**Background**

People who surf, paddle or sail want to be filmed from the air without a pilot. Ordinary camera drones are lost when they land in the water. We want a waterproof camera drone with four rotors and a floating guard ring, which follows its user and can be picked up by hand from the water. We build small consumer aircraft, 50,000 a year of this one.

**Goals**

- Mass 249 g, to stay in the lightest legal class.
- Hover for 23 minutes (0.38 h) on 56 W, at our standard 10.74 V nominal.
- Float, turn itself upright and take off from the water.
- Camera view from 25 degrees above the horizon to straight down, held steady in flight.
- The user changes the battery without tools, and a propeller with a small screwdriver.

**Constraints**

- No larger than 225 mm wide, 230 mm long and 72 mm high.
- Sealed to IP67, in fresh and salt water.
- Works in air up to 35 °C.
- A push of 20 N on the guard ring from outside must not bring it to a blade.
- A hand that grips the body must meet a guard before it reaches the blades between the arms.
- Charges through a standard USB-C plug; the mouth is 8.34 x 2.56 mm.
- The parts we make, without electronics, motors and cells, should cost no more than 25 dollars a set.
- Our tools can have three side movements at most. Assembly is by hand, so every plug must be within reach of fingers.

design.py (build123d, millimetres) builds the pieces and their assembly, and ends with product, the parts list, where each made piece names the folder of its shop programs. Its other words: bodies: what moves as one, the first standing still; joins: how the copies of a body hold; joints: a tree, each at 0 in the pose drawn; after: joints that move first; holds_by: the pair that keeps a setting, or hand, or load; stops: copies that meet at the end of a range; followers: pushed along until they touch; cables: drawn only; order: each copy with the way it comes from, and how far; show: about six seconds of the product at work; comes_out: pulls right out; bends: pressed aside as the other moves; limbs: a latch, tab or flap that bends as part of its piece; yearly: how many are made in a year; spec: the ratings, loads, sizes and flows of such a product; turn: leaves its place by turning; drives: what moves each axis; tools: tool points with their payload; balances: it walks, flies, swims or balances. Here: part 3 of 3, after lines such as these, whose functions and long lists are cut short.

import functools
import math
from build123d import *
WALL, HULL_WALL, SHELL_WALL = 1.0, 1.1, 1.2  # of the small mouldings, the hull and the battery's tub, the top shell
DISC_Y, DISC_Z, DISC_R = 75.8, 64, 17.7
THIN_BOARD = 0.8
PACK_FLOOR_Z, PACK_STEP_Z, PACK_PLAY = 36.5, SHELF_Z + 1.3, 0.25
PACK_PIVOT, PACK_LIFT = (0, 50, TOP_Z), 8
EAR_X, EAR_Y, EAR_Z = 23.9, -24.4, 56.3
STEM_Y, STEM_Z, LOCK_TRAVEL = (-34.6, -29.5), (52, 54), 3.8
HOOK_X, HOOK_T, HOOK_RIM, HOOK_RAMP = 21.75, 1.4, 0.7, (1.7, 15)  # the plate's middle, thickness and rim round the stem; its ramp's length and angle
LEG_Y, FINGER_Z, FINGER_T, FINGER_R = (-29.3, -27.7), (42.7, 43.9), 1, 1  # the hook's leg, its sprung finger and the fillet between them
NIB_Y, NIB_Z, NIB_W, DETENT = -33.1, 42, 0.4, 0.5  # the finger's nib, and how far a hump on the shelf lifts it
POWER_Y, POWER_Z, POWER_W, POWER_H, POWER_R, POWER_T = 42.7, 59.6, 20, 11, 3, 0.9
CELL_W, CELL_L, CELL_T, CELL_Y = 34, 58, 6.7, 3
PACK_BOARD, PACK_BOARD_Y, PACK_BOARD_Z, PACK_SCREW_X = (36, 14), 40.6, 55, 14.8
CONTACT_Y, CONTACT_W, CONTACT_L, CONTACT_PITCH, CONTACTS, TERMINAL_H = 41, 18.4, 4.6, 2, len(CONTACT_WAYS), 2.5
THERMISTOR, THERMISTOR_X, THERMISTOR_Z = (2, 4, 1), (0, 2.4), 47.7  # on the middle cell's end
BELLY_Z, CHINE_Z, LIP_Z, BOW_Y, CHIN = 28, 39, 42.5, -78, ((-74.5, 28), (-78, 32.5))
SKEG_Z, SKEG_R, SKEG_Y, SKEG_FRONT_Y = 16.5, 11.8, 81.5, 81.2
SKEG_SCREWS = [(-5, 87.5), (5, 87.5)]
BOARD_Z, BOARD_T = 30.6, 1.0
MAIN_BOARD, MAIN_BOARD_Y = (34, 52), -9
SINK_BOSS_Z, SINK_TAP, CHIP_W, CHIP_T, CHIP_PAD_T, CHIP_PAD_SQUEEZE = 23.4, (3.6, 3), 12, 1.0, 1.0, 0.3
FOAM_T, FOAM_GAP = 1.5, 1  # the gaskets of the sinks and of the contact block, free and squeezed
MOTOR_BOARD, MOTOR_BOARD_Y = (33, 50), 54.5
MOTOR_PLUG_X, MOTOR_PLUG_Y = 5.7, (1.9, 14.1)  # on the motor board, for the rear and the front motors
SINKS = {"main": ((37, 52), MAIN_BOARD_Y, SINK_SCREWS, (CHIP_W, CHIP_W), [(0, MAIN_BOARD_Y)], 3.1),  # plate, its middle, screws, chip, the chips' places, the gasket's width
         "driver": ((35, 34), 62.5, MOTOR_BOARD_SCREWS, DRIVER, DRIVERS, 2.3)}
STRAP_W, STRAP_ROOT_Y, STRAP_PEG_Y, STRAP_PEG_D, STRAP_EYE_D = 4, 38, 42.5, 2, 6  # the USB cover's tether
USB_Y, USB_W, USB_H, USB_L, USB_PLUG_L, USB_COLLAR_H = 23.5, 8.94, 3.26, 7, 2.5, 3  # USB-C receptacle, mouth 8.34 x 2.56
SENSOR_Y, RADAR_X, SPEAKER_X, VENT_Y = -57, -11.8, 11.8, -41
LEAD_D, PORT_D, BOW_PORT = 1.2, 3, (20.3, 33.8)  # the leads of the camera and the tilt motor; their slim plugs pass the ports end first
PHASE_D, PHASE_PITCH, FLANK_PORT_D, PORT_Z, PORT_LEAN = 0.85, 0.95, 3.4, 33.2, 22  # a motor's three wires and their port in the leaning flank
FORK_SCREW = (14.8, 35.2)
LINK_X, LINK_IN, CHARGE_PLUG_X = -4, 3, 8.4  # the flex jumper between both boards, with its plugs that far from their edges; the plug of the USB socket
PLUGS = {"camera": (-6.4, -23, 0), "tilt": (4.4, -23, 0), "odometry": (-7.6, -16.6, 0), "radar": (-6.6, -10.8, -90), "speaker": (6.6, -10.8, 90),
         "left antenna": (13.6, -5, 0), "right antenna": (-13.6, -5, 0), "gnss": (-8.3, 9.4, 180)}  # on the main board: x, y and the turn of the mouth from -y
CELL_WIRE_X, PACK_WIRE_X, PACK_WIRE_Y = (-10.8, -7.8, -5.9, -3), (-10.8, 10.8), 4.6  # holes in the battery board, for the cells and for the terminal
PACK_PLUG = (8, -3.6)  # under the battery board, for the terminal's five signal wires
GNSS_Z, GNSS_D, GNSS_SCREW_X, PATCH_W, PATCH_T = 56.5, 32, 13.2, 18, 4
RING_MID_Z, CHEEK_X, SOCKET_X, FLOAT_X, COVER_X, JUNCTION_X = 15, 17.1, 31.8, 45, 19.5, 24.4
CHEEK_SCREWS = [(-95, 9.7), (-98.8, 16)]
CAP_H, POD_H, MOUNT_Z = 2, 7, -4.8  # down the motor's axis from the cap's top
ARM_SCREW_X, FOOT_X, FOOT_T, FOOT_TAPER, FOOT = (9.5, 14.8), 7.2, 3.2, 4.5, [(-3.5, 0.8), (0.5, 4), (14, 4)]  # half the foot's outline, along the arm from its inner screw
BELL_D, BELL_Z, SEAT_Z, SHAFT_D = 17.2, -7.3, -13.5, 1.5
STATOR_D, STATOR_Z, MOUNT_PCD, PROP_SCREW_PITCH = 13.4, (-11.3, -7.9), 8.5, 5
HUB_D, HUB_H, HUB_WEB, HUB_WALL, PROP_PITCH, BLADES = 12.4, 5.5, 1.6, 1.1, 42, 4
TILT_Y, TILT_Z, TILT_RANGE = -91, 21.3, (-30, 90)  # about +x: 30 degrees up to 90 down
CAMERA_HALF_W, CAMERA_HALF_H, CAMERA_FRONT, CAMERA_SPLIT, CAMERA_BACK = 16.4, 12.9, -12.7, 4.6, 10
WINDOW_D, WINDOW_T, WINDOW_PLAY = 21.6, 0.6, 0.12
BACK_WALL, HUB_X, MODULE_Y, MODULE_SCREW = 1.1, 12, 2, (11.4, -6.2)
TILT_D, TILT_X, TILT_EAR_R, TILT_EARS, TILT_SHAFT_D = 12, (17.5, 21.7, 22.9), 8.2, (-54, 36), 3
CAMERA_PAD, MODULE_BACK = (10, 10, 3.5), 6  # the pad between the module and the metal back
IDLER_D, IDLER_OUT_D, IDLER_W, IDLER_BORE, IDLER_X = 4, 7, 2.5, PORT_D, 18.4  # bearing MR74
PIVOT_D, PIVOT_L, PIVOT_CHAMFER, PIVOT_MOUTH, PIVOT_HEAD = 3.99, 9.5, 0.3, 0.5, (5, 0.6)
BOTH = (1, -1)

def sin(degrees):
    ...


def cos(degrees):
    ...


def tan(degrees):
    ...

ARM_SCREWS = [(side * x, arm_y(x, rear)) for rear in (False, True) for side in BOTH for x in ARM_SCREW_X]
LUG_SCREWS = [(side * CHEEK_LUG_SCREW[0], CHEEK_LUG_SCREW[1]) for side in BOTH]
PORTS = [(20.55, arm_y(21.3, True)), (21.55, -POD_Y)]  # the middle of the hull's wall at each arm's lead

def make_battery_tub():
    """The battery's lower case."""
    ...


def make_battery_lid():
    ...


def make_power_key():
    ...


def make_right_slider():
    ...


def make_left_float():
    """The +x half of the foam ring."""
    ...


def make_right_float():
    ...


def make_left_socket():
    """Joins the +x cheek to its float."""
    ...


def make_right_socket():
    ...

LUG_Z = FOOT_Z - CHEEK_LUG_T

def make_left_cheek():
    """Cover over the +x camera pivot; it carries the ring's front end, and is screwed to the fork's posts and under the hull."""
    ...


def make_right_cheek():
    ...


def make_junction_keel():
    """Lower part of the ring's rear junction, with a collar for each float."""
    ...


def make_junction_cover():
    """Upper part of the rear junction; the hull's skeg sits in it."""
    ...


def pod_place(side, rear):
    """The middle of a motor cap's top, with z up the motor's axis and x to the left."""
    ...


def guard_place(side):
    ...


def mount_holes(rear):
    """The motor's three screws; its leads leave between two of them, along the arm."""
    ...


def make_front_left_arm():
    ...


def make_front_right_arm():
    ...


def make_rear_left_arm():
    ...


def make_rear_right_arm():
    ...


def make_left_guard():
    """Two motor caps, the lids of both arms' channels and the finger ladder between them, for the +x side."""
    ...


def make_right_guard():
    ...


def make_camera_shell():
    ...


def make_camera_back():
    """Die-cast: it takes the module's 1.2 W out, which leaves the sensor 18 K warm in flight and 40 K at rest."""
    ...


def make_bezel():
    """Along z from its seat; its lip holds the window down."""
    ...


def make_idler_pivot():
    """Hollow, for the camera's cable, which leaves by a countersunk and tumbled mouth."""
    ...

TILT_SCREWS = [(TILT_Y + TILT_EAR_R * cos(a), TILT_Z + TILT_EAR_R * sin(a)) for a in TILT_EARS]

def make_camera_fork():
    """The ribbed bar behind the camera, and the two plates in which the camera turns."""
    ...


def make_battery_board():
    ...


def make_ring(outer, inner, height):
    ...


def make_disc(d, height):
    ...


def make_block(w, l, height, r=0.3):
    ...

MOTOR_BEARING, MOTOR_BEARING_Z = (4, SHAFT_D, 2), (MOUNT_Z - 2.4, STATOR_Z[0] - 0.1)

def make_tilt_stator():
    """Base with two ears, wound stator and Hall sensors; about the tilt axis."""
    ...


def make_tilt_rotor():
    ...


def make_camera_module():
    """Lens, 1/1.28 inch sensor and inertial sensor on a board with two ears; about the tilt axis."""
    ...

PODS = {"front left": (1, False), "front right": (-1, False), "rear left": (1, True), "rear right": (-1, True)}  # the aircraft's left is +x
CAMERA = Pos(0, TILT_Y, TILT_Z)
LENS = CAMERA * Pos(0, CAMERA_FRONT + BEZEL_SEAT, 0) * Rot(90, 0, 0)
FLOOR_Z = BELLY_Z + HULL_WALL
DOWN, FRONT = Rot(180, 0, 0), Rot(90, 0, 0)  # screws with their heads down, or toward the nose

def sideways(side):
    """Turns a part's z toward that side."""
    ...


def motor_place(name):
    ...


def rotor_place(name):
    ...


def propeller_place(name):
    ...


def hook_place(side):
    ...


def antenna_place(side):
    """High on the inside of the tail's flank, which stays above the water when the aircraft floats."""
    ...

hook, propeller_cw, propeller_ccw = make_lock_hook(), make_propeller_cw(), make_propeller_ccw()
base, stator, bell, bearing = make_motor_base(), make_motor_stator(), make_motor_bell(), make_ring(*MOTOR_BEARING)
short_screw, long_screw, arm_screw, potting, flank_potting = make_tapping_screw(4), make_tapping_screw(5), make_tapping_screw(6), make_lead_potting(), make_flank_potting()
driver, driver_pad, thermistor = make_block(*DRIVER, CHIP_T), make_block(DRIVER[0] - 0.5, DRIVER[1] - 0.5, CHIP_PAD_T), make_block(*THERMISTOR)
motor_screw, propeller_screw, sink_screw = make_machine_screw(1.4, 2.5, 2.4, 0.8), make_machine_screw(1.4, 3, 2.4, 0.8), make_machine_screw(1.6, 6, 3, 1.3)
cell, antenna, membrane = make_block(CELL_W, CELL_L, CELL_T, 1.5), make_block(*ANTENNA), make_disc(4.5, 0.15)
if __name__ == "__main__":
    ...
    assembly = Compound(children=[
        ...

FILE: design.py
        make_right_slider(),  # Right slider-1
        *[hook_place(side) * hook for side in BOTH],  # Lock hook
        make_battery_tub(),  # Battery tub-1
        make_battery_lid(),  # Battery lid-1
        *[Pos(0, CELL_Y, PACK_FLOOR_Z + HULL_WALL + k * CELL_T) * cell for k in range(3)],  # Cell
        Pos(0, CONTACT_Y, PACK_FLOOR_Z) * make_block(CONTACT_W, CONTACT_L, TERMINAL_H, 0.5),  # Battery terminal-1
        Pos(0, PACK_BOARD_Y, PACK_BOARD_Z) * make_battery_board(),  # Battery board-1
        *[Pos(side * PACK_SCREW_X, PACK_BOARD_Y, PACK_BOARD_Z + THIN_BOARD) * short_screw for side in BOTH],  # Short screw
        *[Pos(x, CELL_Y + CELL_L / 2, THERMISTOR_Z) * Rot(-90, 0, 0) * thermistor for x in THERMISTOR_X],  # Cell thermistor
        Pos(0, POWER_Y, POWER_Z) * make_power_key(),  # Power key-1
        pod_place(1, False) * make_front_left_arm(),  # Front left arm-1
        pod_place(-1, False) * make_front_right_arm(),  # Front right arm-1
        pod_place(1, True) * make_rear_left_arm(),  # Rear left arm-1
        pod_place(-1, True) * make_rear_right_arm(),  # Rear right arm-1
        *[Pos(x, y, BELLY_Z - FOOT_T) * DOWN * arm_screw for x, y in ARM_SCREWS],  # Arm screw
        guard_place(1) * make_left_guard(),  # Left guard-1
        guard_place(-1) * make_right_guard(),  # Right guard-1
        *[motor_place(name) * base for name in PODS],  # Motor base
        *[motor_place(name) * stator for name in PODS],  # Motor stator
        *[motor_place(name) * Pos(0, 0, z) * bearing for name in PODS for z in MOTOR_BEARING_Z],  # Motor bearing
        *[rotor_place(name) * bell for name in PODS],  # Motor bell
        *[motor_place(name) * Pos(x, y, MOUNT_Z + WALL) * motor_screw for name in PODS for x, y in mount_holes(False)],  # Motor screw
        *[propeller_place(name) * propeller_cw for name in ("front left", "rear right")],  # Propeller CW
        *[propeller_place(name) * propeller_ccw for name in ("front right", "rear left")],  # Propeller CCW
        *[propeller_place(name) * Pos(side * PROP_SCREW_PITCH / 2, 0, -HUB_WEB) * DOWN * propeller_screw for name in PODS for side in BOTH],  # Propeller screw
        make_camera_fork(),  # Camera fork-1
        *[Pos(side * FORK_SCREW[0], BOW_Y - 1.4, FORK_SCREW[1]) * FRONT * long_screw for side in BOTH],  # Fork screw
        CAMERA * make_camera_shell(),  # Camera shell-1
        CAMERA * make_camera_back(),  # Camera back-1
        CAMERA * make_camera_module(),  # Camera module-1
        *[CAMERA * Pos(side * MODULE_SCREW[0], MODULE_Y + 0.8, MODULE_SCREW[1]) * Rot(-90, 0, 0) * short_screw for side in BOTH],  # Short screw
        CAMERA * Pos(0, CAMERA_BACK - BACK_WALL, 0) * FRONT * make_block(*CAMERA_PAD, 1),  # Camera pad-1
        CAMERA * Pos(0, 1.5, 8.5) * make_block(12, 7, 1, 1),  # Desiccant-1
        LENS * make_bezel(),  # Bezel-1
        LENS * make_disc(WINDOW_D, WINDOW_T),  # Lens window-1
        CAMERA * make_tilt_stator(),  # Tilt stator-1
        CAMERA * make_tilt_rotor(),  # Tilt rotor-1
        *[Pos(TILT_X[2], y, z) * sideways(1) * short_screw for y, z in TILT_SCREWS],  # Short screw
        CAMERA * Pos(-IDLER_X, 0, 0) * sideways(-1) * make_ring(IDLER_OUT_D, 5.3, IDLER_W),  # Idler outer ring-1
        CAMERA * Pos(-IDLER_X, 0, 0) * sideways(-1) * make_ring(5.2, IDLER_D, IDLER_W),  # Idler inner ring-1
        CAMERA * Pos(-IDLER_X - IDLER_W, 0, 0) * sideways(-1) * make_idler_pivot(),  # Idler pivot-1
        CAMERA * Pos(PIVOT_L - IDLER_X - IDLER_W, 0, 0) * sideways(1) * potting,  # Lead potting-3
        make_left_cheek(),  # Left cheek-1
        make_right_cheek(),  # Right cheek-1
        *[Pos(side * (SOCKET_X + 0.1), y, z) * sideways(side) * long_screw for side in BOTH for y, z in CHEEK_SCREWS],  # Long screw
        *[Pos(x, y, LUG_Z + 0.03) * DOWN * arm_screw for x, y in LUG_SCREWS],  # Lug screw
        make_left_socket(),  # Left socket-1
        make_right_socket(),  # Right socket-1
        make_junction_cover(),  # Junction cover-1
        make_junction_keel(),  # Junction keel-1
        *[Pos(x, y, SKEG_Z - 1.3) * DOWN * long_screw for x, y in SKEG_SCREWS],  # Long screw
        make_left_float(),  # Left float-1
        make_right_float(),  # Right float-1
    ])


# ---------------------------------------------------------------- product

ORANGE, FOAM_ORANGE, BLACK = "#f07f2e plastic", "#f08c30 plastic", "#1c1c1e plastic"
MOTOR = "brushless outrunner motor 1303, 4000 KV, 12.9 V, 4.5 A, 9 slots, 12 magnets, coated windings, stainless bearings, three water-blocked AWG 24 leads with crimped contacts"
TILT_MOTOR = "gimbal motor 12 x 5.4, 12 V, 0.4 A, 6 mN m, potted, with Hall sensors and a stop lug"
RESIN = "polyurethane potting resin, two-part, thixotropic"
IDLER = "ball bearing MR74-2RS 4 x 7 x 2.5, stainless"


def made(folder, material, finish, **more):
    return {"folder": folder, "material": material, "finish": finish, **more}


def bought(name, material, finish, grams, **more):
    return {"bought": name, "material": material, "finish": finish, "grams": grams, **more}


def thread(male, d, pitch, x, y, z0, z1):
    return {"male": male, "d": d, "pitch": pitch, "from": [x, y, z0], "to": [x, y, z1]}


def copies(name, first, last):
    return [f"{name}-{k}" for k in range(first, last + 1)]


def place(location, x=0.0, y=0.0, z=0.0):
    return [round(v, 3) for v in (location * Pos(x, y, z)).position]


def way(location, x, y, z):
    return [round(b - a, 4) for a, b in zip(location.position, (location * Pos(x, y, z)).position)]


def put(names, toward, travel=30, **more):
    return {"put": [names] if isinstance(names, str) else names, "from": toward, "travel": travel, **more}


PROPELLERS = {"front left": "Propeller CW-1", "front right": "Propeller CCW-1", "rear left": "Propeller CCW-2", "rear right": "Propeller CW-2"}
NUMBER = {name: k + 1 for k, name in enumerate(PODS)}
ARM = {name: f"{name.capitalize()} arm-1" for name in PODS}
UP = {name: way(pod_place(*PODS[name]), 0, 0, 1) for name in PODS}
UNDER = {name: [-v for v in UP[name]] for name in PODS}
HANDS = {"Left": 1, "Right": -1}
TOP, BELOW, AHEAD, BEHIND = [0, 0, 1], [0, 0, -1], [0, -1, 0], [0, 1, 0]
PACK = ["Battery tub-1", "Battery lid-1", *copies("Cell", 1, 3), "Battery terminal-1", "Battery board-1", *copies("Short screw", 3, 4), *copies("Cell thermistor", 1, 2), "Power key-1", "Battery gasket-1"]


def poured(names):
    return {"put": names, "in_place": "poured"}


def tapped(sink):
    return [thread(False, 1.6, 0.35, x, y, BELLY_Z, BELLY_Z - SINK_TAP[1]) for x, y in SINKS[sink][2]]


def motor_parts(name):
    k = NUMBER[name]
    return [f"Motor base-{k}", f"Motor stator-{k}", *copies("Motor bearing", 2 * k - 1, 2 * k), f"Motor bell-{k}"]


def side_steps(hand):
    """Motors into their arms, both arms onto their guard, then all under the hull."""
    names, under = [f"{end} {hand.lower()}" for end in ("front", "rear")], way(guard_place(HANDS[hand]), 0, 0, -1)
    arms = [{"group": name, "steps": [{"put": [ARM[name]]}, put(motor_parts(name), UNDER[name], 15), put(copies("Motor screw", 3 * NUMBER[name] - 2, 3 * NUMBER[name]), UP[name], 10)]} for name in names]
    side = {"group": f"{hand} side", "steps": [{"put": [f"{hand} guard-1"]}, *[put(f"@{name}", under, 15) for name in names]]}
    return [*arms, side, put(f"@{hand} side", BELOW), *[put(copies("Arm screw", 2 * NUMBER[name] - 1, 2 * NUMBER[name]), BELOW, 10) for name in names]]


def cable(d, finish, *corners, body="airframe"):
    """A cable by the corners of its way, each rounded to a little over three diameters."""
    points = [Vector(corner) for corner in corners]
    ways = [(b - a).normalized() for a, b in zip(points, points[1:])]
    through = [(points[0], ways[0])]
    for corner, before, after in zip(points[1:], ways, ways[1:]):
        reach = BEND * d * tan(before.get_angle(after) / 2)
        through += [(corner - before * reach, before), (corner + after * reach, after)]
    through.append((points[-1], ways[-1]))
    return {"d": d, "finish": finish, "through": [[body, [round(v, 2) for v in point], [round(v, 3) for v in ahead]] for point, ahead in through]}


def plug(name, out=2.0, z=1.1):
    """A point out millimetres before the middle of a plug on the main board."""
    x, y, turn = PLUGS[name]
    return x + out * sin(turn), MAIN_BOARD_Y + y - out * cos(turn), BOARD_TOP + z


def motor_wire(name, k):
    """Wire k (-1, 0 or 1) of a motor: bunched out of the winding, one above the other along the arm, through the potted port and beside the boards, then into its plug."""
    side, rear = PODS[name]
    port_y, plug_y, up = PORTS[not rear][1], MOTOR_BOARD_Y + MOTOR_PLUG_Y[not rear] + 2 * k, k * PHASE_PITCH
    if rear:
        inside = [(23.5, port_y, PORT_Z + up), (14.5, port_y, PORT_Z + up), (17.9, 37, PORT_Z + up), (18.4, plug_y, PORT_Z + up)]
    else:
        inside = [(24.5, port_y, PORT_Z + up), (16.4, port_y, PORT_Z + up), (18.2, -30, 32 + up), (17.3, 18, 30.9 + up), (17.2, 30, 30.55 + up), (17.1, 58, 30.9 + up), (17.3, plug_y - 4.4, 31.8 + up / 2), (17.3, plug_y, 32.6)]
    bunch = -5.7 if k else -4.95
    in_pod = [place(motor_place(name), -r, k * y, z) for r, y, z in ((4.6, PHASE_D, -6.1), (6.8, PHASE_D / 2, bunch), (11, PHASE_D / 2, bunch), (17, 0, up - 4.6))]
    return cable(PHASE_D, SHEATH, *in_pod, *((side * x, y, z) for x, y, z in (*inside, (MOTOR_PLUG_X + 4.2, plug_y, BOARD_TOP + 1))))


def camera_lead():
    """Potted only at the pivot's inner end and in the bow. Its loose cores twist in the pivot's bore and in a slack loop inside the cheek: 50 mm for 120 degrees."""
    x, z = BOW_PORT
    slack = [(-27.6, TILT_Y, TILT_Z), (-22.5, -91.5, 9.3), (-22.5, -83, 15), (-22.5, -84.4, 26), (-x, -82.4, z)]
    lead = cable(LEAD_D, SHEATH, (-8.5, TILT_Y, TILT_Z), *slack, (-x, -72, z), (PLUGS["camera"][0], -47, 34.2), plug("camera", 6), plug("camera", 1))
    lead["through"][0][0] = "camera"
    return lead


def fold(x, y0, y1, z0, z1):
    """A service loop, which lets the top shell stand beside the hull while its leads are plugged in: from y0 to y1 and back, on the way down from z0 to z1."""
    return [(x, y, z0 + (z1 - z0) * share) for y, share in ((y0, 0), (y1, 0.2), (y1, 0.8), (y0, 1))]


def floor_lead(name, x, y, z):
    """From the radar or the speaker over the front plugs to its own."""
    turn = plug(name, 4.4)
    return cable(RIBBON, WIRES, (x, y, z), (x, y + 2, z), (turn[0], -43, OVER_PLUGS), (turn[0], turn[1] - 4, OVER_PLUGS), turn, plug(name))


def antenna_lead(name, side):
    """Through a service loop in the tail, then forward between the battery's well and the hull's flank."""
    x, y, z = plug(name, 0, 1.3)
    lane_x, lane_z = COAX_LANE
    corners = [(17, 84, 50), (17, 84, 41), (lane_x, 48, lane_z), (lane_x, -3, lane_z), (20.4, -8, 34.1), (18.8, y, 34.1)]
    return cable(COAX_D, SHEATH, place(antenna_place(side), z=0.55), *((side * across_x, along_y, height) for across_x, along_y, height in corners), (x + side, y, z))


def cell_lead(d, finish, x, z):
    """From the cells' end up into its hole; it is soldered from above, before the lid goes on."""
    return cable(d, finish, (x, CELL_END, z), (x, PACK_BOARD_Y - PACK_WIRE_Y, PACK_BOARD_Z), body="battery")


def terminal_lead(finish, x, pad):
    y, pad_x = PACK_BOARD_Y + PACK_WIRE_Y, (pad - (CONTACTS - 1) / 2) * CONTACT_PITCH
    return cable(POWER_D, finish, (x, y, PACK_BOARD_Z), (x, y, 51), (pad_x, CONTACT_Y, 42), (pad_x, CONTACT_Y, PACK_FLOOR_Z + TERMINAL_H), body="battery")


# The ways of all cables
SHEATH, WIRES, RED, FLEX = "black rubber", "grey plastic", "#c0281e plastic", "#b9772a plastic"
BEND, RIBBON, FLEX_T, COAX_D, TAP_D, POWER_D = 3.15, 0.4, 0.2, 0.8, 0.6, 2  # the battery's heavy leads are AWG 16
BOARD_TOP, OVER_PLUGS, UNDER_FLANGE, CELL_END = BOARD_Z + BOARD_T, 34.35, 32.2, CELL_Y + CELL_L / 2
COAX_LANE = (20.6, 38)
CELL_Z = [PACK_FLOOR_Z + HULL_WALL + (k + 0.5) * CELL_T for k in range(3)]
MAIN_REAR, MOTOR_FRONT, LINK_Z, GNSS_LANE = MAIN_BOARD_Y + MAIN_BOARD[1] / 2, MOTOR_BOARD_Y - MOTOR_BOARD[1] / 2, BOARD_TOP + 1.1, -10.3
CABLES = [
    *[motor_wire(name, k) for name in PODS for k in (-1, 0, 1)],
    camera_lead(),
    cable(LEAD_D, SHEATH, (22.3, TILT_Y + 2.5, TILT_Z + 5.4), (BOW_PORT[0], -81, BOW_PORT[1]), (BOW_PORT[0], -72, BOW_PORT[1]), (PLUGS["tilt"][0], -47, 34.2), plug("tilt", 6), plug("tilt", 1)),
    cable(FLEX_T, FLEX, (-2, SENSOR_Y + 4.25, 31.5), (-2, -44, 31.5), plug("odometry", 10, OVER_PLUGS - BOARD_TOP), plug("odometry", 5, OVER_PLUGS - BOARD_TOP), plug("odometry", 3), plug("odometry", 0)),
    floor_lead("radar", RADAR_X, SENSOR_Y + 6, FLOOR_Z + 1.2),
    floor_lead("speaker", SPEAKER_X, SENSOR_Y + 8, FLOOR_Z + 2.2),
    antenna_lead("left antenna", 1),
    antenna_lead("right antenna", -1),
    cable(RIBBON, WIRES, (0, DISC_Y - 13, GNSS_Z - 1.1), (0, 57.5, GNSS_Z - 1.1), *fold(GNSS_LANE, 57, 84, 50, 38),
          *((GNSS_LANE, y, z) for y, z in ((50, OVER_PLUGS), (47, UNDER_FLANGE), (35, UNDER_FLANGE), (32, OVER_PLUGS), (14, OVER_PLUGS))), plug("gnss", 8, OVER_PLUGS - BOARD_TOP), plug("gnss", 4.5), plug("gnss")),
    cable(FLEX_T, FLEX, *((LINK_X, y, z) for y, z in ((MAIN_REAR - LINK_IN, LINK_Z), (MAIN_REAR - 1, LINK_Z), (USB_Y - 3, OVER_PLUGS), (USB_Y + 3, OVER_PLUGS), (MOTOR_FRONT + 1, LINK_Z), (MOTOR_FRONT + LINK_IN, LINK_Z)))),
    cable(RIBBON, WIRES, (USB_W / 2, USB_Y + 0.5, 33.4), (CHARGE_PLUG_X, USB_Y + 0.5, 33.4), (CHARGE_PLUG_X, MOTOR_FRONT + 0.6, BOARD_TOP + 1.1)),
    cell_lead(POWER_D, RED, CELL_WIRE_X[0], CELL_Z[2] - 3),
    cell_lead(TAP_D, WIRES, CELL_WIRE_X[1], CELL_Z[1] + 1),
    cell_lead(TAP_D, WIRES, CELL_WIRE_X[2], CELL_Z[0] + 1),
    cell_lead(POWER_D, SHEATH, CELL_WIRE_X[3], CELL_Z[0]),
    *[cable(FLEX_T, "nickel", (x, CELL_END, low), (x, CELL_END + 1, low), (x, CELL_END + 1, high), (x, CELL_END, high), body="battery") for x, low, high in zip((5, 11), CELL_Z, CELL_Z[1:])],  # the tabs that put the cells in series
    *[cable(TAP_D, WIRES, (x, CELL_END + 0.5, THERMISTOR_Z + THERMISTOR[1] / 2), (x, PACK_BOARD_Y - PACK_WIRE_Y - 1, PACK_BOARD_Z), body="battery") for x in THERMISTOR_X],
    terminal_lead(RED, PACK_WIRE_X[0], 0.5),
    terminal_lead(SHEATH, PACK_WIRE_X[1], CONTACTS - 1.5),
    cable(RIBBON, WIRES, *((PACK_PLUG[0], PACK_BOARD_Y + PACK_PLUG[1] + y, PACK_BOARD_Z - 1) for y in (2, 5)), (0, CONTACT_Y, 44), (0, CONTACT_Y, PACK_FLOOR_Z + TERMINAL_H), body="battery"),
]

product = {
    "name": "Waterproof camera drone with floating guard ring",
    "yearly": 50000,
    # Foam. The floats are tough closed-cell polyurethane with a skin, 150 g/l and 40 MPa, poured through a gate: a push of 25 N on the ring just brings it to a blade.
    "pieces": {
        "Hull": made("hull", "PC-ABS", BLACK),
        "Top shell": made("top_shell", "PC-ABS", ORANGE),
        "Heat sink": made("heat_sink", "aluminium A380", "dark grey paint", threads=tapped("main")),
        "Driver sink": made("driver_sink", "aluminium A380", "dark grey paint", threads=tapped("driver")),
        **{name: made(name.lower().replace(" ", "_"), "foam", "black rubber") for name in ("Sink gasket", "Driver gasket", "Contact gasket")},
        "USB cover": made("usb_cover", "silicone", "black rubber"),
        "Main board": made("main_board", "FR4", "green"),
        "Motor board": made("motor_board", "FR4", "green"),
        "GNSS board": made("gnss_board", "FR4", "green"),
        "Battery board": made("battery_board", "FR4", "green"),
        "Battery gasket": made("battery_gasket", "foam", "black rubber"),
        "Lock hook": made("lock_hook", "acetal (POM)", ORANGE),
        "Battery tub": made("battery_tub", "PC-ABS V0", ORANGE),
        "Battery lid": made("battery_lid", "PC-ABS V0", ORANGE),
        "Power key": made("power_key", "rubber EPDM", ORANGE),  # a translucent compound, which the lamp shines through
        **{ARM[name][:-2]: made(name.replace(" ", "_") + "_arm", "PA6-GF30", BLACK) for name in PODS},
        **{f"{hand} {name}": made(f"{hand.lower()}_{name}", material, finish) for hand in HANDS for name, material, finish in (
            ("slider", "acetal (POM)", ORANGE), ("guard", "PA6-GF30", BLACK), ("cheek", "PC-ABS", ORANGE), ("socket", "PC-ABS", ORANGE), ("float", "foam", FOAM_ORANGE))},
        "Propeller CW": made("propeller_cw", "PP-GF30", BLACK),
        "Propeller CCW": made("propeller_ccw", "PP-GF30", BLACK),
        "Camera fork": made("camera_fork", "PA6-GF30", BLACK),
        "Camera shell": made("camera_shell", "PC-ABS", BLACK),
        "Camera back": made("camera_back", "aluminium A380", "#1c1c1e paint"),
        "Bezel": made("bezel", "aluminium 6061-T6", "#f09040 anodised"),
        "Idler pivot": made("idler_pivot", "stainless steel 316", "stainless steel"),
        "Junction cover": made("junction_cover", "PC-ABS", ORANGE),
        "Junction keel": made("junction_keel", "PC-ABS", ORANGE),
        "Motor base": bought(MOTOR, "aluminium 7075", "black anodised", 0.5, threads=[thread(False, 1.4, 0.3, x, y, MOUNT_Z, MOUNT_Z - 1.8) for x, y in mount_holes(False)]),
        "Motor stator": bought(MOTOR, "copper on silicon steel", "copper", 3),
        "Motor bearing": bought(MOTOR, "stainless steel 420", "stainless steel", 0.12),
        "Motor bell": bought(MOTOR, "aluminium and steel", "#232324 paint", 3.5, threads=[thread(False, 1.4, 0.3, side * PROP_SCREW_PITCH / 2, 0, SEAT_Z, SEAT_Z + 1.45) for side in BOTH]),
        "Tilt stator": bought(TILT_MOTOR, "copper on silicon steel", "black anodised", 1.9),
        "Tilt rotor": bought(TILT_MOTOR, "stainless steel 420", "black anodised", 1.7),
        "Idler outer ring": bought(IDLER, "stainless steel 420", "stainless steel", 0.22),
        "Idler inner ring": bought(IDLER, "stainless steel 420", "stainless steel", 0.12),
        "Camera module": bought("camera module 1/1.28 inch, f/2.55, 85 degrees, with inertial sensor, 3.3 V 1.2 W", "glass and LCP", "#232836 plastic", 9),
        "Lens window": bought("cover glass 21.6 x 0.6, water-repellent and anti-fog coated", "glass", "clear", 0.45),
        "Desiccant": bought("desiccant pad 12 x 7 x 1, self-adhesive", "fibre", "white", 0.1),
        "Processor": bought("camera and flight processor with 2 GB of LPDDR4 in its package, BGA 12 x 12, 3 W", "epoxy and silicon", "black plastic", 0.4),
        "Thermal pad": bought("thermal pad 11.5 x 11.5 x 1, 3 W/mK, self-adhesive", "filled acrylic rubber", "grey rubber", 0.3),
        "Motor driver": bought("MCT8316A three-phase driver, VQFN 7 x 5, 8 A peak, 1.9 W", "epoxy and silicon", "black plastic", 0.1),
        "Driver pad": bought("thermal pad 6.5 x 4.5 x 1, 6 W/mK, self-adhesive", "filled acrylic rubber", "grey rubber", 0.08),
        "Camera pad": bought("thermal pad 10 x 10 x 3.5, 6 W/mK, self-adhesive", "filled acrylic rubber", "grey rubber", 0.9),

        "Flank potting": bought(RESIN, "polyurethane resin", "black plastic", 0.03),
        "Lead potting": bought(RESIN, "polyurethane resin", "black plastic", 0.02),
        "Battery contacts": bought("spring contact block, 9 ways, 10 A a way, gold plated, potted, with sealing flange", "LCP and copper", "black plastic", 1.1),
        "Battery terminal": bought("battery terminal block, 9 pads, 10 A a way, gold plated, with leads", "LCP and copper", "gold", 0.7),
        "Cell thermistor": bought("NTC thermistor 10k, film type with leads, self-adhesive", "polyimide", "#b9772a plastic", 0.02),
        "Cell": bought("lithium polymer pouch cell 673458, 3.58 V, 2013 mAh, 10 C, leads", "foil pouch", "aluminium", 23.6),
        "USB socket": bought("USB-C receptacle, sealed IP67, with flange and leads", "stainless steel 304", "stainless steel", 0.5),
        "Odometry camera": bought("downward camera module 8.5 x 8.5 with cover glass, 3.3 V 0.2 W", "LCP and glass", "black plastic", 0.5),
        "Radar": bought("60 GHz radar module 10 x 12 with radome, 3.3 V 0.3 W", "FR4 and PC", "black plastic", 0.6),
        "Speaker": bought("micro speaker 9 x 16 x 3, waterproof membrane, 8 ohm 0.7 W", "steel and PEEK", "steel", 1.2),
        "Vent membrane": bought("ePTFE vent membrane 4.5, self-adhesive", "ePTFE", "white", 0.01),
        "Patch antenna": bought("dual-band GNSS patch antenna 18 x 18 x 4", "ceramic", "#d8c9a8 plastic", 5.5),
        "Radio antenna": bought("flex antenna 16 x 4.5 with coaxial lead, self-adhesive", "polyimide", "black plastic", 0.1),
        "Short screw": {"bought": "TAPPING 1.4x4", "material": "stainless steel 316", "finish": "stainless steel"},
        "Long screw": {"bought": "TAPPING 1.4x5", "material": "stainless steel 316", "finish": "stainless steel"},
        "Fork screw": {"bought": "TAPPING 1.4x5", "material": "stainless steel 316", "finish": "blackened steel"},
        "Arm screw": {"bought": "TAPPING 1.4x6", "material": "stainless steel 316", "finish": "stainless steel"},
        "Lug screw": {"bought": "TAPPING 1.4x6", "material": "stainless steel 316", "finish": "stainless steel"},
        "Bay screw": bought("thread-forming sealing screw 1.4 x 4, stainless, with silicone ring under its head", "stainless steel 316", "stainless steel", 0.08, threads=[thread(True, 1.4, -0.45, 0, 0, 0, -4)]),
        "Motor screw": bought("T4 pan head screw M1.4 x 2.5, stainless, with locking patch", "stainless steel 316", "stainless steel", 0.05, threads=[thread(True, 1.4, 0.3, 0, 0, 0, -2.5)]),
        "Propeller screw": bought("T4 pan head screw M1.4 x 3, stainless, with locking patch", "stainless steel 316", "stainless steel", 0.06, threads=[thread(True, 1.4, 0.3, 0, 0, 0, -3)]),
        "Sink screw": bought("T5 pan head screw M1.6 x 6, stainless, with locking patch", "stainless steel 316", "stainless steel", 0.15, threads=[thread(True, 1.6, 0.35, 0, 0, 0, -6)]),
    },
    "bodies": {
        "airframe": ["Hull-1"],
        **{f"{name} rotor": [f"Motor bell-{k}", PROPELLERS[name], *copies("Propeller screw", 2 * k - 1, 2 * k)] for name, k in NUMBER.items()},
        "camera": ["Camera shell-1", "Camera back-1", "Camera module-1", *copies("Short screw", 5, 6), "Camera pad-1", "Desiccant-1", "Bezel-1", "Lens window-1", "Tilt rotor-1", "Idler inner ring-1", "Idler pivot-1", "Lead potting-3"],
        "left lock": ["Left slider-1", "Lock hook-1"],
        "right lock": ["Right slider-1", "Lock hook-2"],
        "battery": PACK,
    },
    # Glue is a polyurethane hot-melt that seals, and lets go when warmed for a repair; gaskets, cells, pads, thermistors, membranes and antennas stick by their own tape.
    # The user changes battery and propellers; all else is the maker's repair, as on any sealed aircraft. Welds are ultrasonic; their energy directors are left out
    "joins": [
        ["Top shell-1", "Hull-1", "glue"], ["Processor-1", "Main board-1", "solder"], ["Thermal pad-1", "Heat sink-1", "glue"],
        *[join for k in NUMBER.values() for join in ([f"Motor driver-{k}", "Motor board-1", "solder"], [f"Driver pad-{k}", "Driver sink-1", "glue"])],
        ["Contact gasket-1", "Battery contacts-1", "glue"], ["Battery contacts-1", "Motor board-1", "solder"], ["Patch antenna-1", "GNSS board-1", "solder"],
        *[[name, "Hull-1", "glue"] for name in ("USB socket-1", "Odometry camera-1", "Radar-1", "Speaker-1", *copies("Vent membrane", 1, 2))],
        *[[name, "Hull-1", "glue"] for name in copies("Flank potting", 1, 4) + copies("Lead potting", 1, 2)], ["Lead potting-3", "Idler pivot-1", "glue"],
        *[[name, "Top shell-1", "glue"] for name in copies("Radio antenna", 1, 2)],
        ["Left slider-1", "Lock hook-1", "weld"], ["Right slider-1", "Lock hook-2", "weld"],
        ["Battery lid-1", "Battery tub-1", "weld"], ["Cell-1", "Battery tub-1", "glue"], ["Cell-2", "Cell-1", "glue"], ["Cell-3", "Cell-2", "glue"],
        ["Battery terminal-1", "Battery tub-1", "glue"], ["Power key-1", "Battery lid-1", "glue"], ["Battery gasket-1", "Battery tub-1", "glue"], *[[name, "Cell-2", "glue"] for name in copies("Cell thermistor", 1, 2)],
        *[[f"{name.split()[1].capitalize()} guard-1", ARM[name], "glue"] for name in PODS],
        ["Camera back-1", "Camera shell-1", "glue"], ["Bezel-1", "Camera shell-1", "glue"], ["Lens window-1", "Camera shell-1", "glue"], ["Desiccant-1", "Camera module-1", "glue"], ["Camera pad-1", "Camera back-1", "glue"],
        ["Tilt rotor-1", "Camera shell-1", "glue"], ["Idler pivot-1", "Camera shell-1", "glue"], ["Idler outer ring-1", "Camera fork-1", "glue"],
        *[join for hand in HANDS for join in ([f"{hand} socket-1", f"{hand} cheek-1", "glue"], [f"{hand} float-1", f"{hand} socket-1", "glue"], [f"{hand} float-1", "Junction keel-1", "glue"])],
    ],
    "joints": [
        *[{"name": f"{name} rotor", "type": "hinge", "on": "airframe", "moves": f"{name} rotor", "at": place(pod_place(*PODS[name]), z=BELL_Z), "axis": UP[name]} for name in PODS],
        {"name": "camera tilt", "type": "hinge", "on": "airframe", "moves": "camera", "at": [0, TILT_Y, TILT_Z], "axis": [1, 0, 0], "range": list(TILT_RANGE)},
        *[{"name": f"{hand.lower()} lock", "type": "slide", "on": "airframe", "moves": f"{hand.lower()} lock", "at": [side * EAR_X, sum(STEM_Y) / 2, sum(STEM_Z) / 2], "axis": BEHIND, "range": [0, LOCK_TRAVEL],
           "holds_by": [f"Lock hook-{k + 1}", "Top shell-1"]} for k, (hand, side) in enumerate(HANDS.items())],
        {"name": "battery", "type": "turn-slide", "on": "airframe", "moves": "battery", "at": list(PACK_PIVOT), "axis": TOP, "about": [-1, 0, 0], "range": {"slide": [0, 30], "turn": [0, PACK_LIFT]},
         "after": {"left lock": LOCK_TRAVEL, "right lock": LOCK_TRAVEL, "battery.turn": PACK_LIFT}, "comes_out": True, "holds_by": "hand"},  # a hand lifts it once the locks are open; shut, hooks and toes hold it on its gasket
    ],
    "limbs": [
        *[{"name": f"{hand.lower()} finger", "of": f"Lock hook-{k + 1}", "box": [[STEM_Y[0] - 1, NIB_Z - 1, -1], [LEG_Y[0] - FINGER_R, FINGER_Z[1] + 1, 1]], "at": [side * HOOK_X, sum(LEG_Y) / 2, sum(FINGER_Z) / 2], "axis": [-1, 0, 0], "range": [0, 8]}
          for k, (hand, side) in enumerate(HANDS.items())],
        {"name": "usb cover", "of": "USB cover-1", "box": [[-7, -4, -5], [7, STRAP_ROOT_Y - USB_Y, 3]], "at": [0, STRAP_ROOT_Y, BELLY_Z - FOAM_GAP / 2], "axis": [1, 0, 0], "range": [0, 90]},
    ],
    "followers": [{"joint": f"{hand.lower()} finger", "between": [f"{hand.lower()} finger", "Top shell-1"], "toward": -1} for hand in HANDS],
    "stops": [{"joint": f"{hand.lower()} lock", "at": at, "between": [f"{hand} slider-1", "Top shell-1"]} for hand in HANDS for at in (0, LOCK_TRAVEL)],
    "bends": [],
    "drives": [
        *[{"joint": f"{name} rotor", "by": [f"Motor stator-{k}", f"Motor bell-{k}"], "rated": 0.006, "peak": 0.01, "speed": 240000, "brake": False} for name, k in NUMBER.items()],  # the speed unloaded; with its propeller a motor hovers at 20,000 rpm and reaches 28,000
        {"joint": "camera tilt", "by": ["Tilt stator-1", "Tilt rotor-1"], "rated": 0.003, "peak": 0.006, "speed": 100, "brake": False},
    ],
    "tools": [{"on": "Camera shell-1", "at": place(LENS), "payload_kg": 0}],
    "balances": True,
    # Rails. VBAT: three cells in series, 10.74 V (12.9 full), 6 A in hover and 19.3 A at peak, by AWG 16 leads through the battery board (two 12 A fuses side by side,
    #   BQ77915 with a thermistor on the cells, two transistors, shunt, MAX17261 gauge), the terminal and two spring contacts a pole to the motor board's planes.
    #   The battery's pads are dead until the aircraft loops its PRESENT contact; resistors and Zener diodes guard the gauge's I2C lines meanwhile.
    #   SYS: the BQ25798's output, from the battery or from USB alone, 1.3 A at most, through a 2 A fuse and eight ways of the flex jumper (2.4 A) to the main board.
    #   3.3 V, 2.1 A: TPS62132 on the main board, for storage, radios, camera and sensors; from it a TPS62823 each for the processor's 0.8, 1.1 and 1.8 V.
    #   An LTC2955 switches the 3.3 V on at the battery's power key or when USB is plugged in, and off at the processor's word or a long press.
    #   VBUS: USB-C, 5 V, or 20 V 1.5 A as agreed through the FUSB302B, by its ribbon to the BQ25798, which starts charging by itself.
    # Rotors: each an MCT8316A (8 A peak, the motor takes 4.5) on the motor board, by three AWG 24 wires and a Pico-Lock 2.0 plug; its direction pin is strapped to its
    #   propeller's hand. The processor sets each up, and reverses it to right the aircraft, over its own I2C channel, and reads its speed. Back EMF commutates; no brakes.
    #   By a TMP102 sensor between the drivers, the processor lowers motor power to hold their plate at 60 degrees.
    # Tilt motor: DRV8311H on the main board (0.4 A); its Hall sensors return in the same lead. Camera and its inertial sensor: micro-coaxial lead through the hollow pivot.
    # Odometry camera: flex cable. Radar, speaker, GNSS with compass: ribbons. Radio antennas: coaxial leads. All end on the main board, which
    #   itself carries the inertial sensor, the barometer and the microphone.
    # Start: a phone sets the flight by radio; two presses of the battery's power key start it after 3 s.
    # Stop: an aircraft has no stop button. On the battery's power key the processor releases DRIVES_OFF, which opens all four bridges; a long press does so without it.
    #   If the processor hangs, each driver's watchdog input, which the set-up enables, stops its motor.
    # A motor's contacts pass their port one by one and click into the plug's housing inside. All leads are plugged in and potted while the hull is open.
    "cables": CABLES,
    "order": [
        {"put": ["Hull-1"]},
        put(["USB socket-1", "Odometry camera-1", "Radar-1", "Speaker-1", "Vent membrane-1"], TOP), put("Vent membrane-2", TOP), put("USB cover-1", BELOW, 10),
        {"group": "sink", "steps": [{"put": ["Heat sink-1"]}, put(["Sink gasket-1", "Thermal pad-1"], TOP, 10)]}, put("@sink", BELOW),
        {"group": "main", "steps": [{"put": ["Main board-1"]}, put("Processor-1", BELOW, 10)]}, put("@main", TOP), put(copies("Sink screw", 1, 4), TOP, 20),
        {"group": "driver sink", "steps": [{"put": ["Driver sink-1"]}, put(["Driver gasket-1", *copies("Driver pad", 1, 4)], TOP, 10)]}, put("@driver sink", BELOW),
        {"group": "drivers", "steps": [{"put": ["Motor board-1"]}, put(copies("Motor driver", 1, 4), BELOW, 10), put("Battery contacts-1", TOP, 10), put("Contact gasket-1", TOP, 10)]},
        put("@drivers", TOP), put(copies("Sink screw", 5, 8), TOP, 20),
        *side_steps("Left"), *side_steps("Right"), poured(copies("Flank potting", 1, 4)),
        {"group": "camera", "steps": [
            {"put": ["Camera shell-1"]}, put("Lens window-1", AHEAD, 10), put("Bezel-1", AHEAD, 10),
            {"group": "module", "steps": [{"put": ["Camera module-1"]}, put("Desiccant-1", TOP, 10)]}, put("@module", BEHIND, 25), put(copies("Short screw", 5, 6), BEHIND, 10)]},
        {"group": "camera back", "steps": [{"put": ["Camera back-1"]}, put("Camera pad-1", AHEAD, 10)]},
        {"group": "gimbal", "steps": [  # the camera stays open until its lead has passed the pivot
            {"put": ["Camera fork-1"]}, put("@camera", AHEAD), put(["Tilt stator-1", "Tilt rotor-1"], [1, 0, 0], 20), put(copies("Short screw", 7, 8), [1, 0, 0], 15),
            put(["Idler outer ring-1", "Idler inner ring-1"], [-1, 0, 0], 15), put("Idler pivot-1", [-1, 0, 0], 20), poured(["Lead potting-3"]), {"put": ["@camera back"], "path": [[0, 2, 0], [0, 0, -40]]}]},
        put("@gimbal", AHEAD), put(copies("Fork screw", 1, 2), AHEAD), poured(copies("Lead potting", 1, 2)),
        {"group": "receiver", "steps": [{"put": ["GNSS board-1"]}, put("Patch antenna-1", TOP, 10)]},
        {"group": "top", "steps": [
            {"put": ["Top shell-1"]},
            put("@receiver", BELOW), put(copies("Short screw", 1, 2), BELOW, 20), put(copies("Radio antenna", 1, 2), BELOW),
            *[step for k, (hand, side) in enumerate(HANDS.items()) for step in (put(f"{hand} slider-1", [side, 0, 0], 10), {"put": [f"Lock hook-{k + 1}"], "path": [[-side * 6, 0, 0], [0, 0, 20]]})]]},
        put("@top", TOP), put(copies("Bay screw", 1, 4), TOP),
        put("Junction cover-1", BELOW), put("Junction keel-1", BELOW), put(copies("Long screw", 5, 6), BELOW, 20),
        *[step for k, (hand, side) in enumerate(HANDS.items()) for step in (
            put(f"{hand} cheek-1", [side, 0, 0], 20), put(copies("Long screw", 1 + 2 * k, 2 + 2 * k), [side, 0, 0], 10), put(f"Lug screw-{k + 1}", BELOW, 30),
            put(f"{hand} socket-1", [side, 0, 0], 10), put(f"{hand} float-1", [side, 0, 0], 60))],
        *[step for name, k in NUMBER.items() for step in (put(PROPELLERS[name], UNDER[name], 25), put(copies("Propeller screw", 2 * k - 1, 2 * k), UNDER[name], 10))],
        {"group": "pack lid", "steps": [{"put": ["Battery lid-1"]}, put("Power key-1", TOP, 10)]},
        {"group": "pack", "steps": [
            {"put": ["Battery tub-1"]}, put("Battery terminal-1", TOP, 20), *[put(name, TOP, 25) for name in copies("Cell", 1, 3)], put(copies("Cell thermistor", 1, 2), TOP, 15),
            put("Battery board-1", TOP, 15), put(copies("Short screw", 3, 4), TOP, 15), put("@pack lid", TOP, 20), put("Battery gasket-1", BELOW, 15)]},
        put("@pack", TOP, 40, turn={"at": list(PACK_PIVOT), "axis": [-1, 0, 0], "angle": PACK_LIFT}, aside={name: [0, LOCK_TRAVEL, 0] for name in ("Left slider-1", "Right slider-1", *copies("Lock hook", 1, 2))}),
    ],
    "show": [
        {"move": {"camera tilt": tilt, **{f"{name} rotor": 720 * (k + 1) * (-1 if "CCW" not in PROPELLERS[name] else 1) for name in PODS}}, "seconds": seconds, "steady": True}
        for k, (tilt, seconds) in enumerate(((TILT_RANGE[0], 1.5), (TILT_RANGE[1] / 2, 1.5), (TILT_RANGE[1], 1.5), (0, 1.5)))],
    "spec": {"size": [202, 206, 64], "grams": 249, "volts": 10.74, "watts": 56, "ip": 67, "run_hours": 0.38},
}
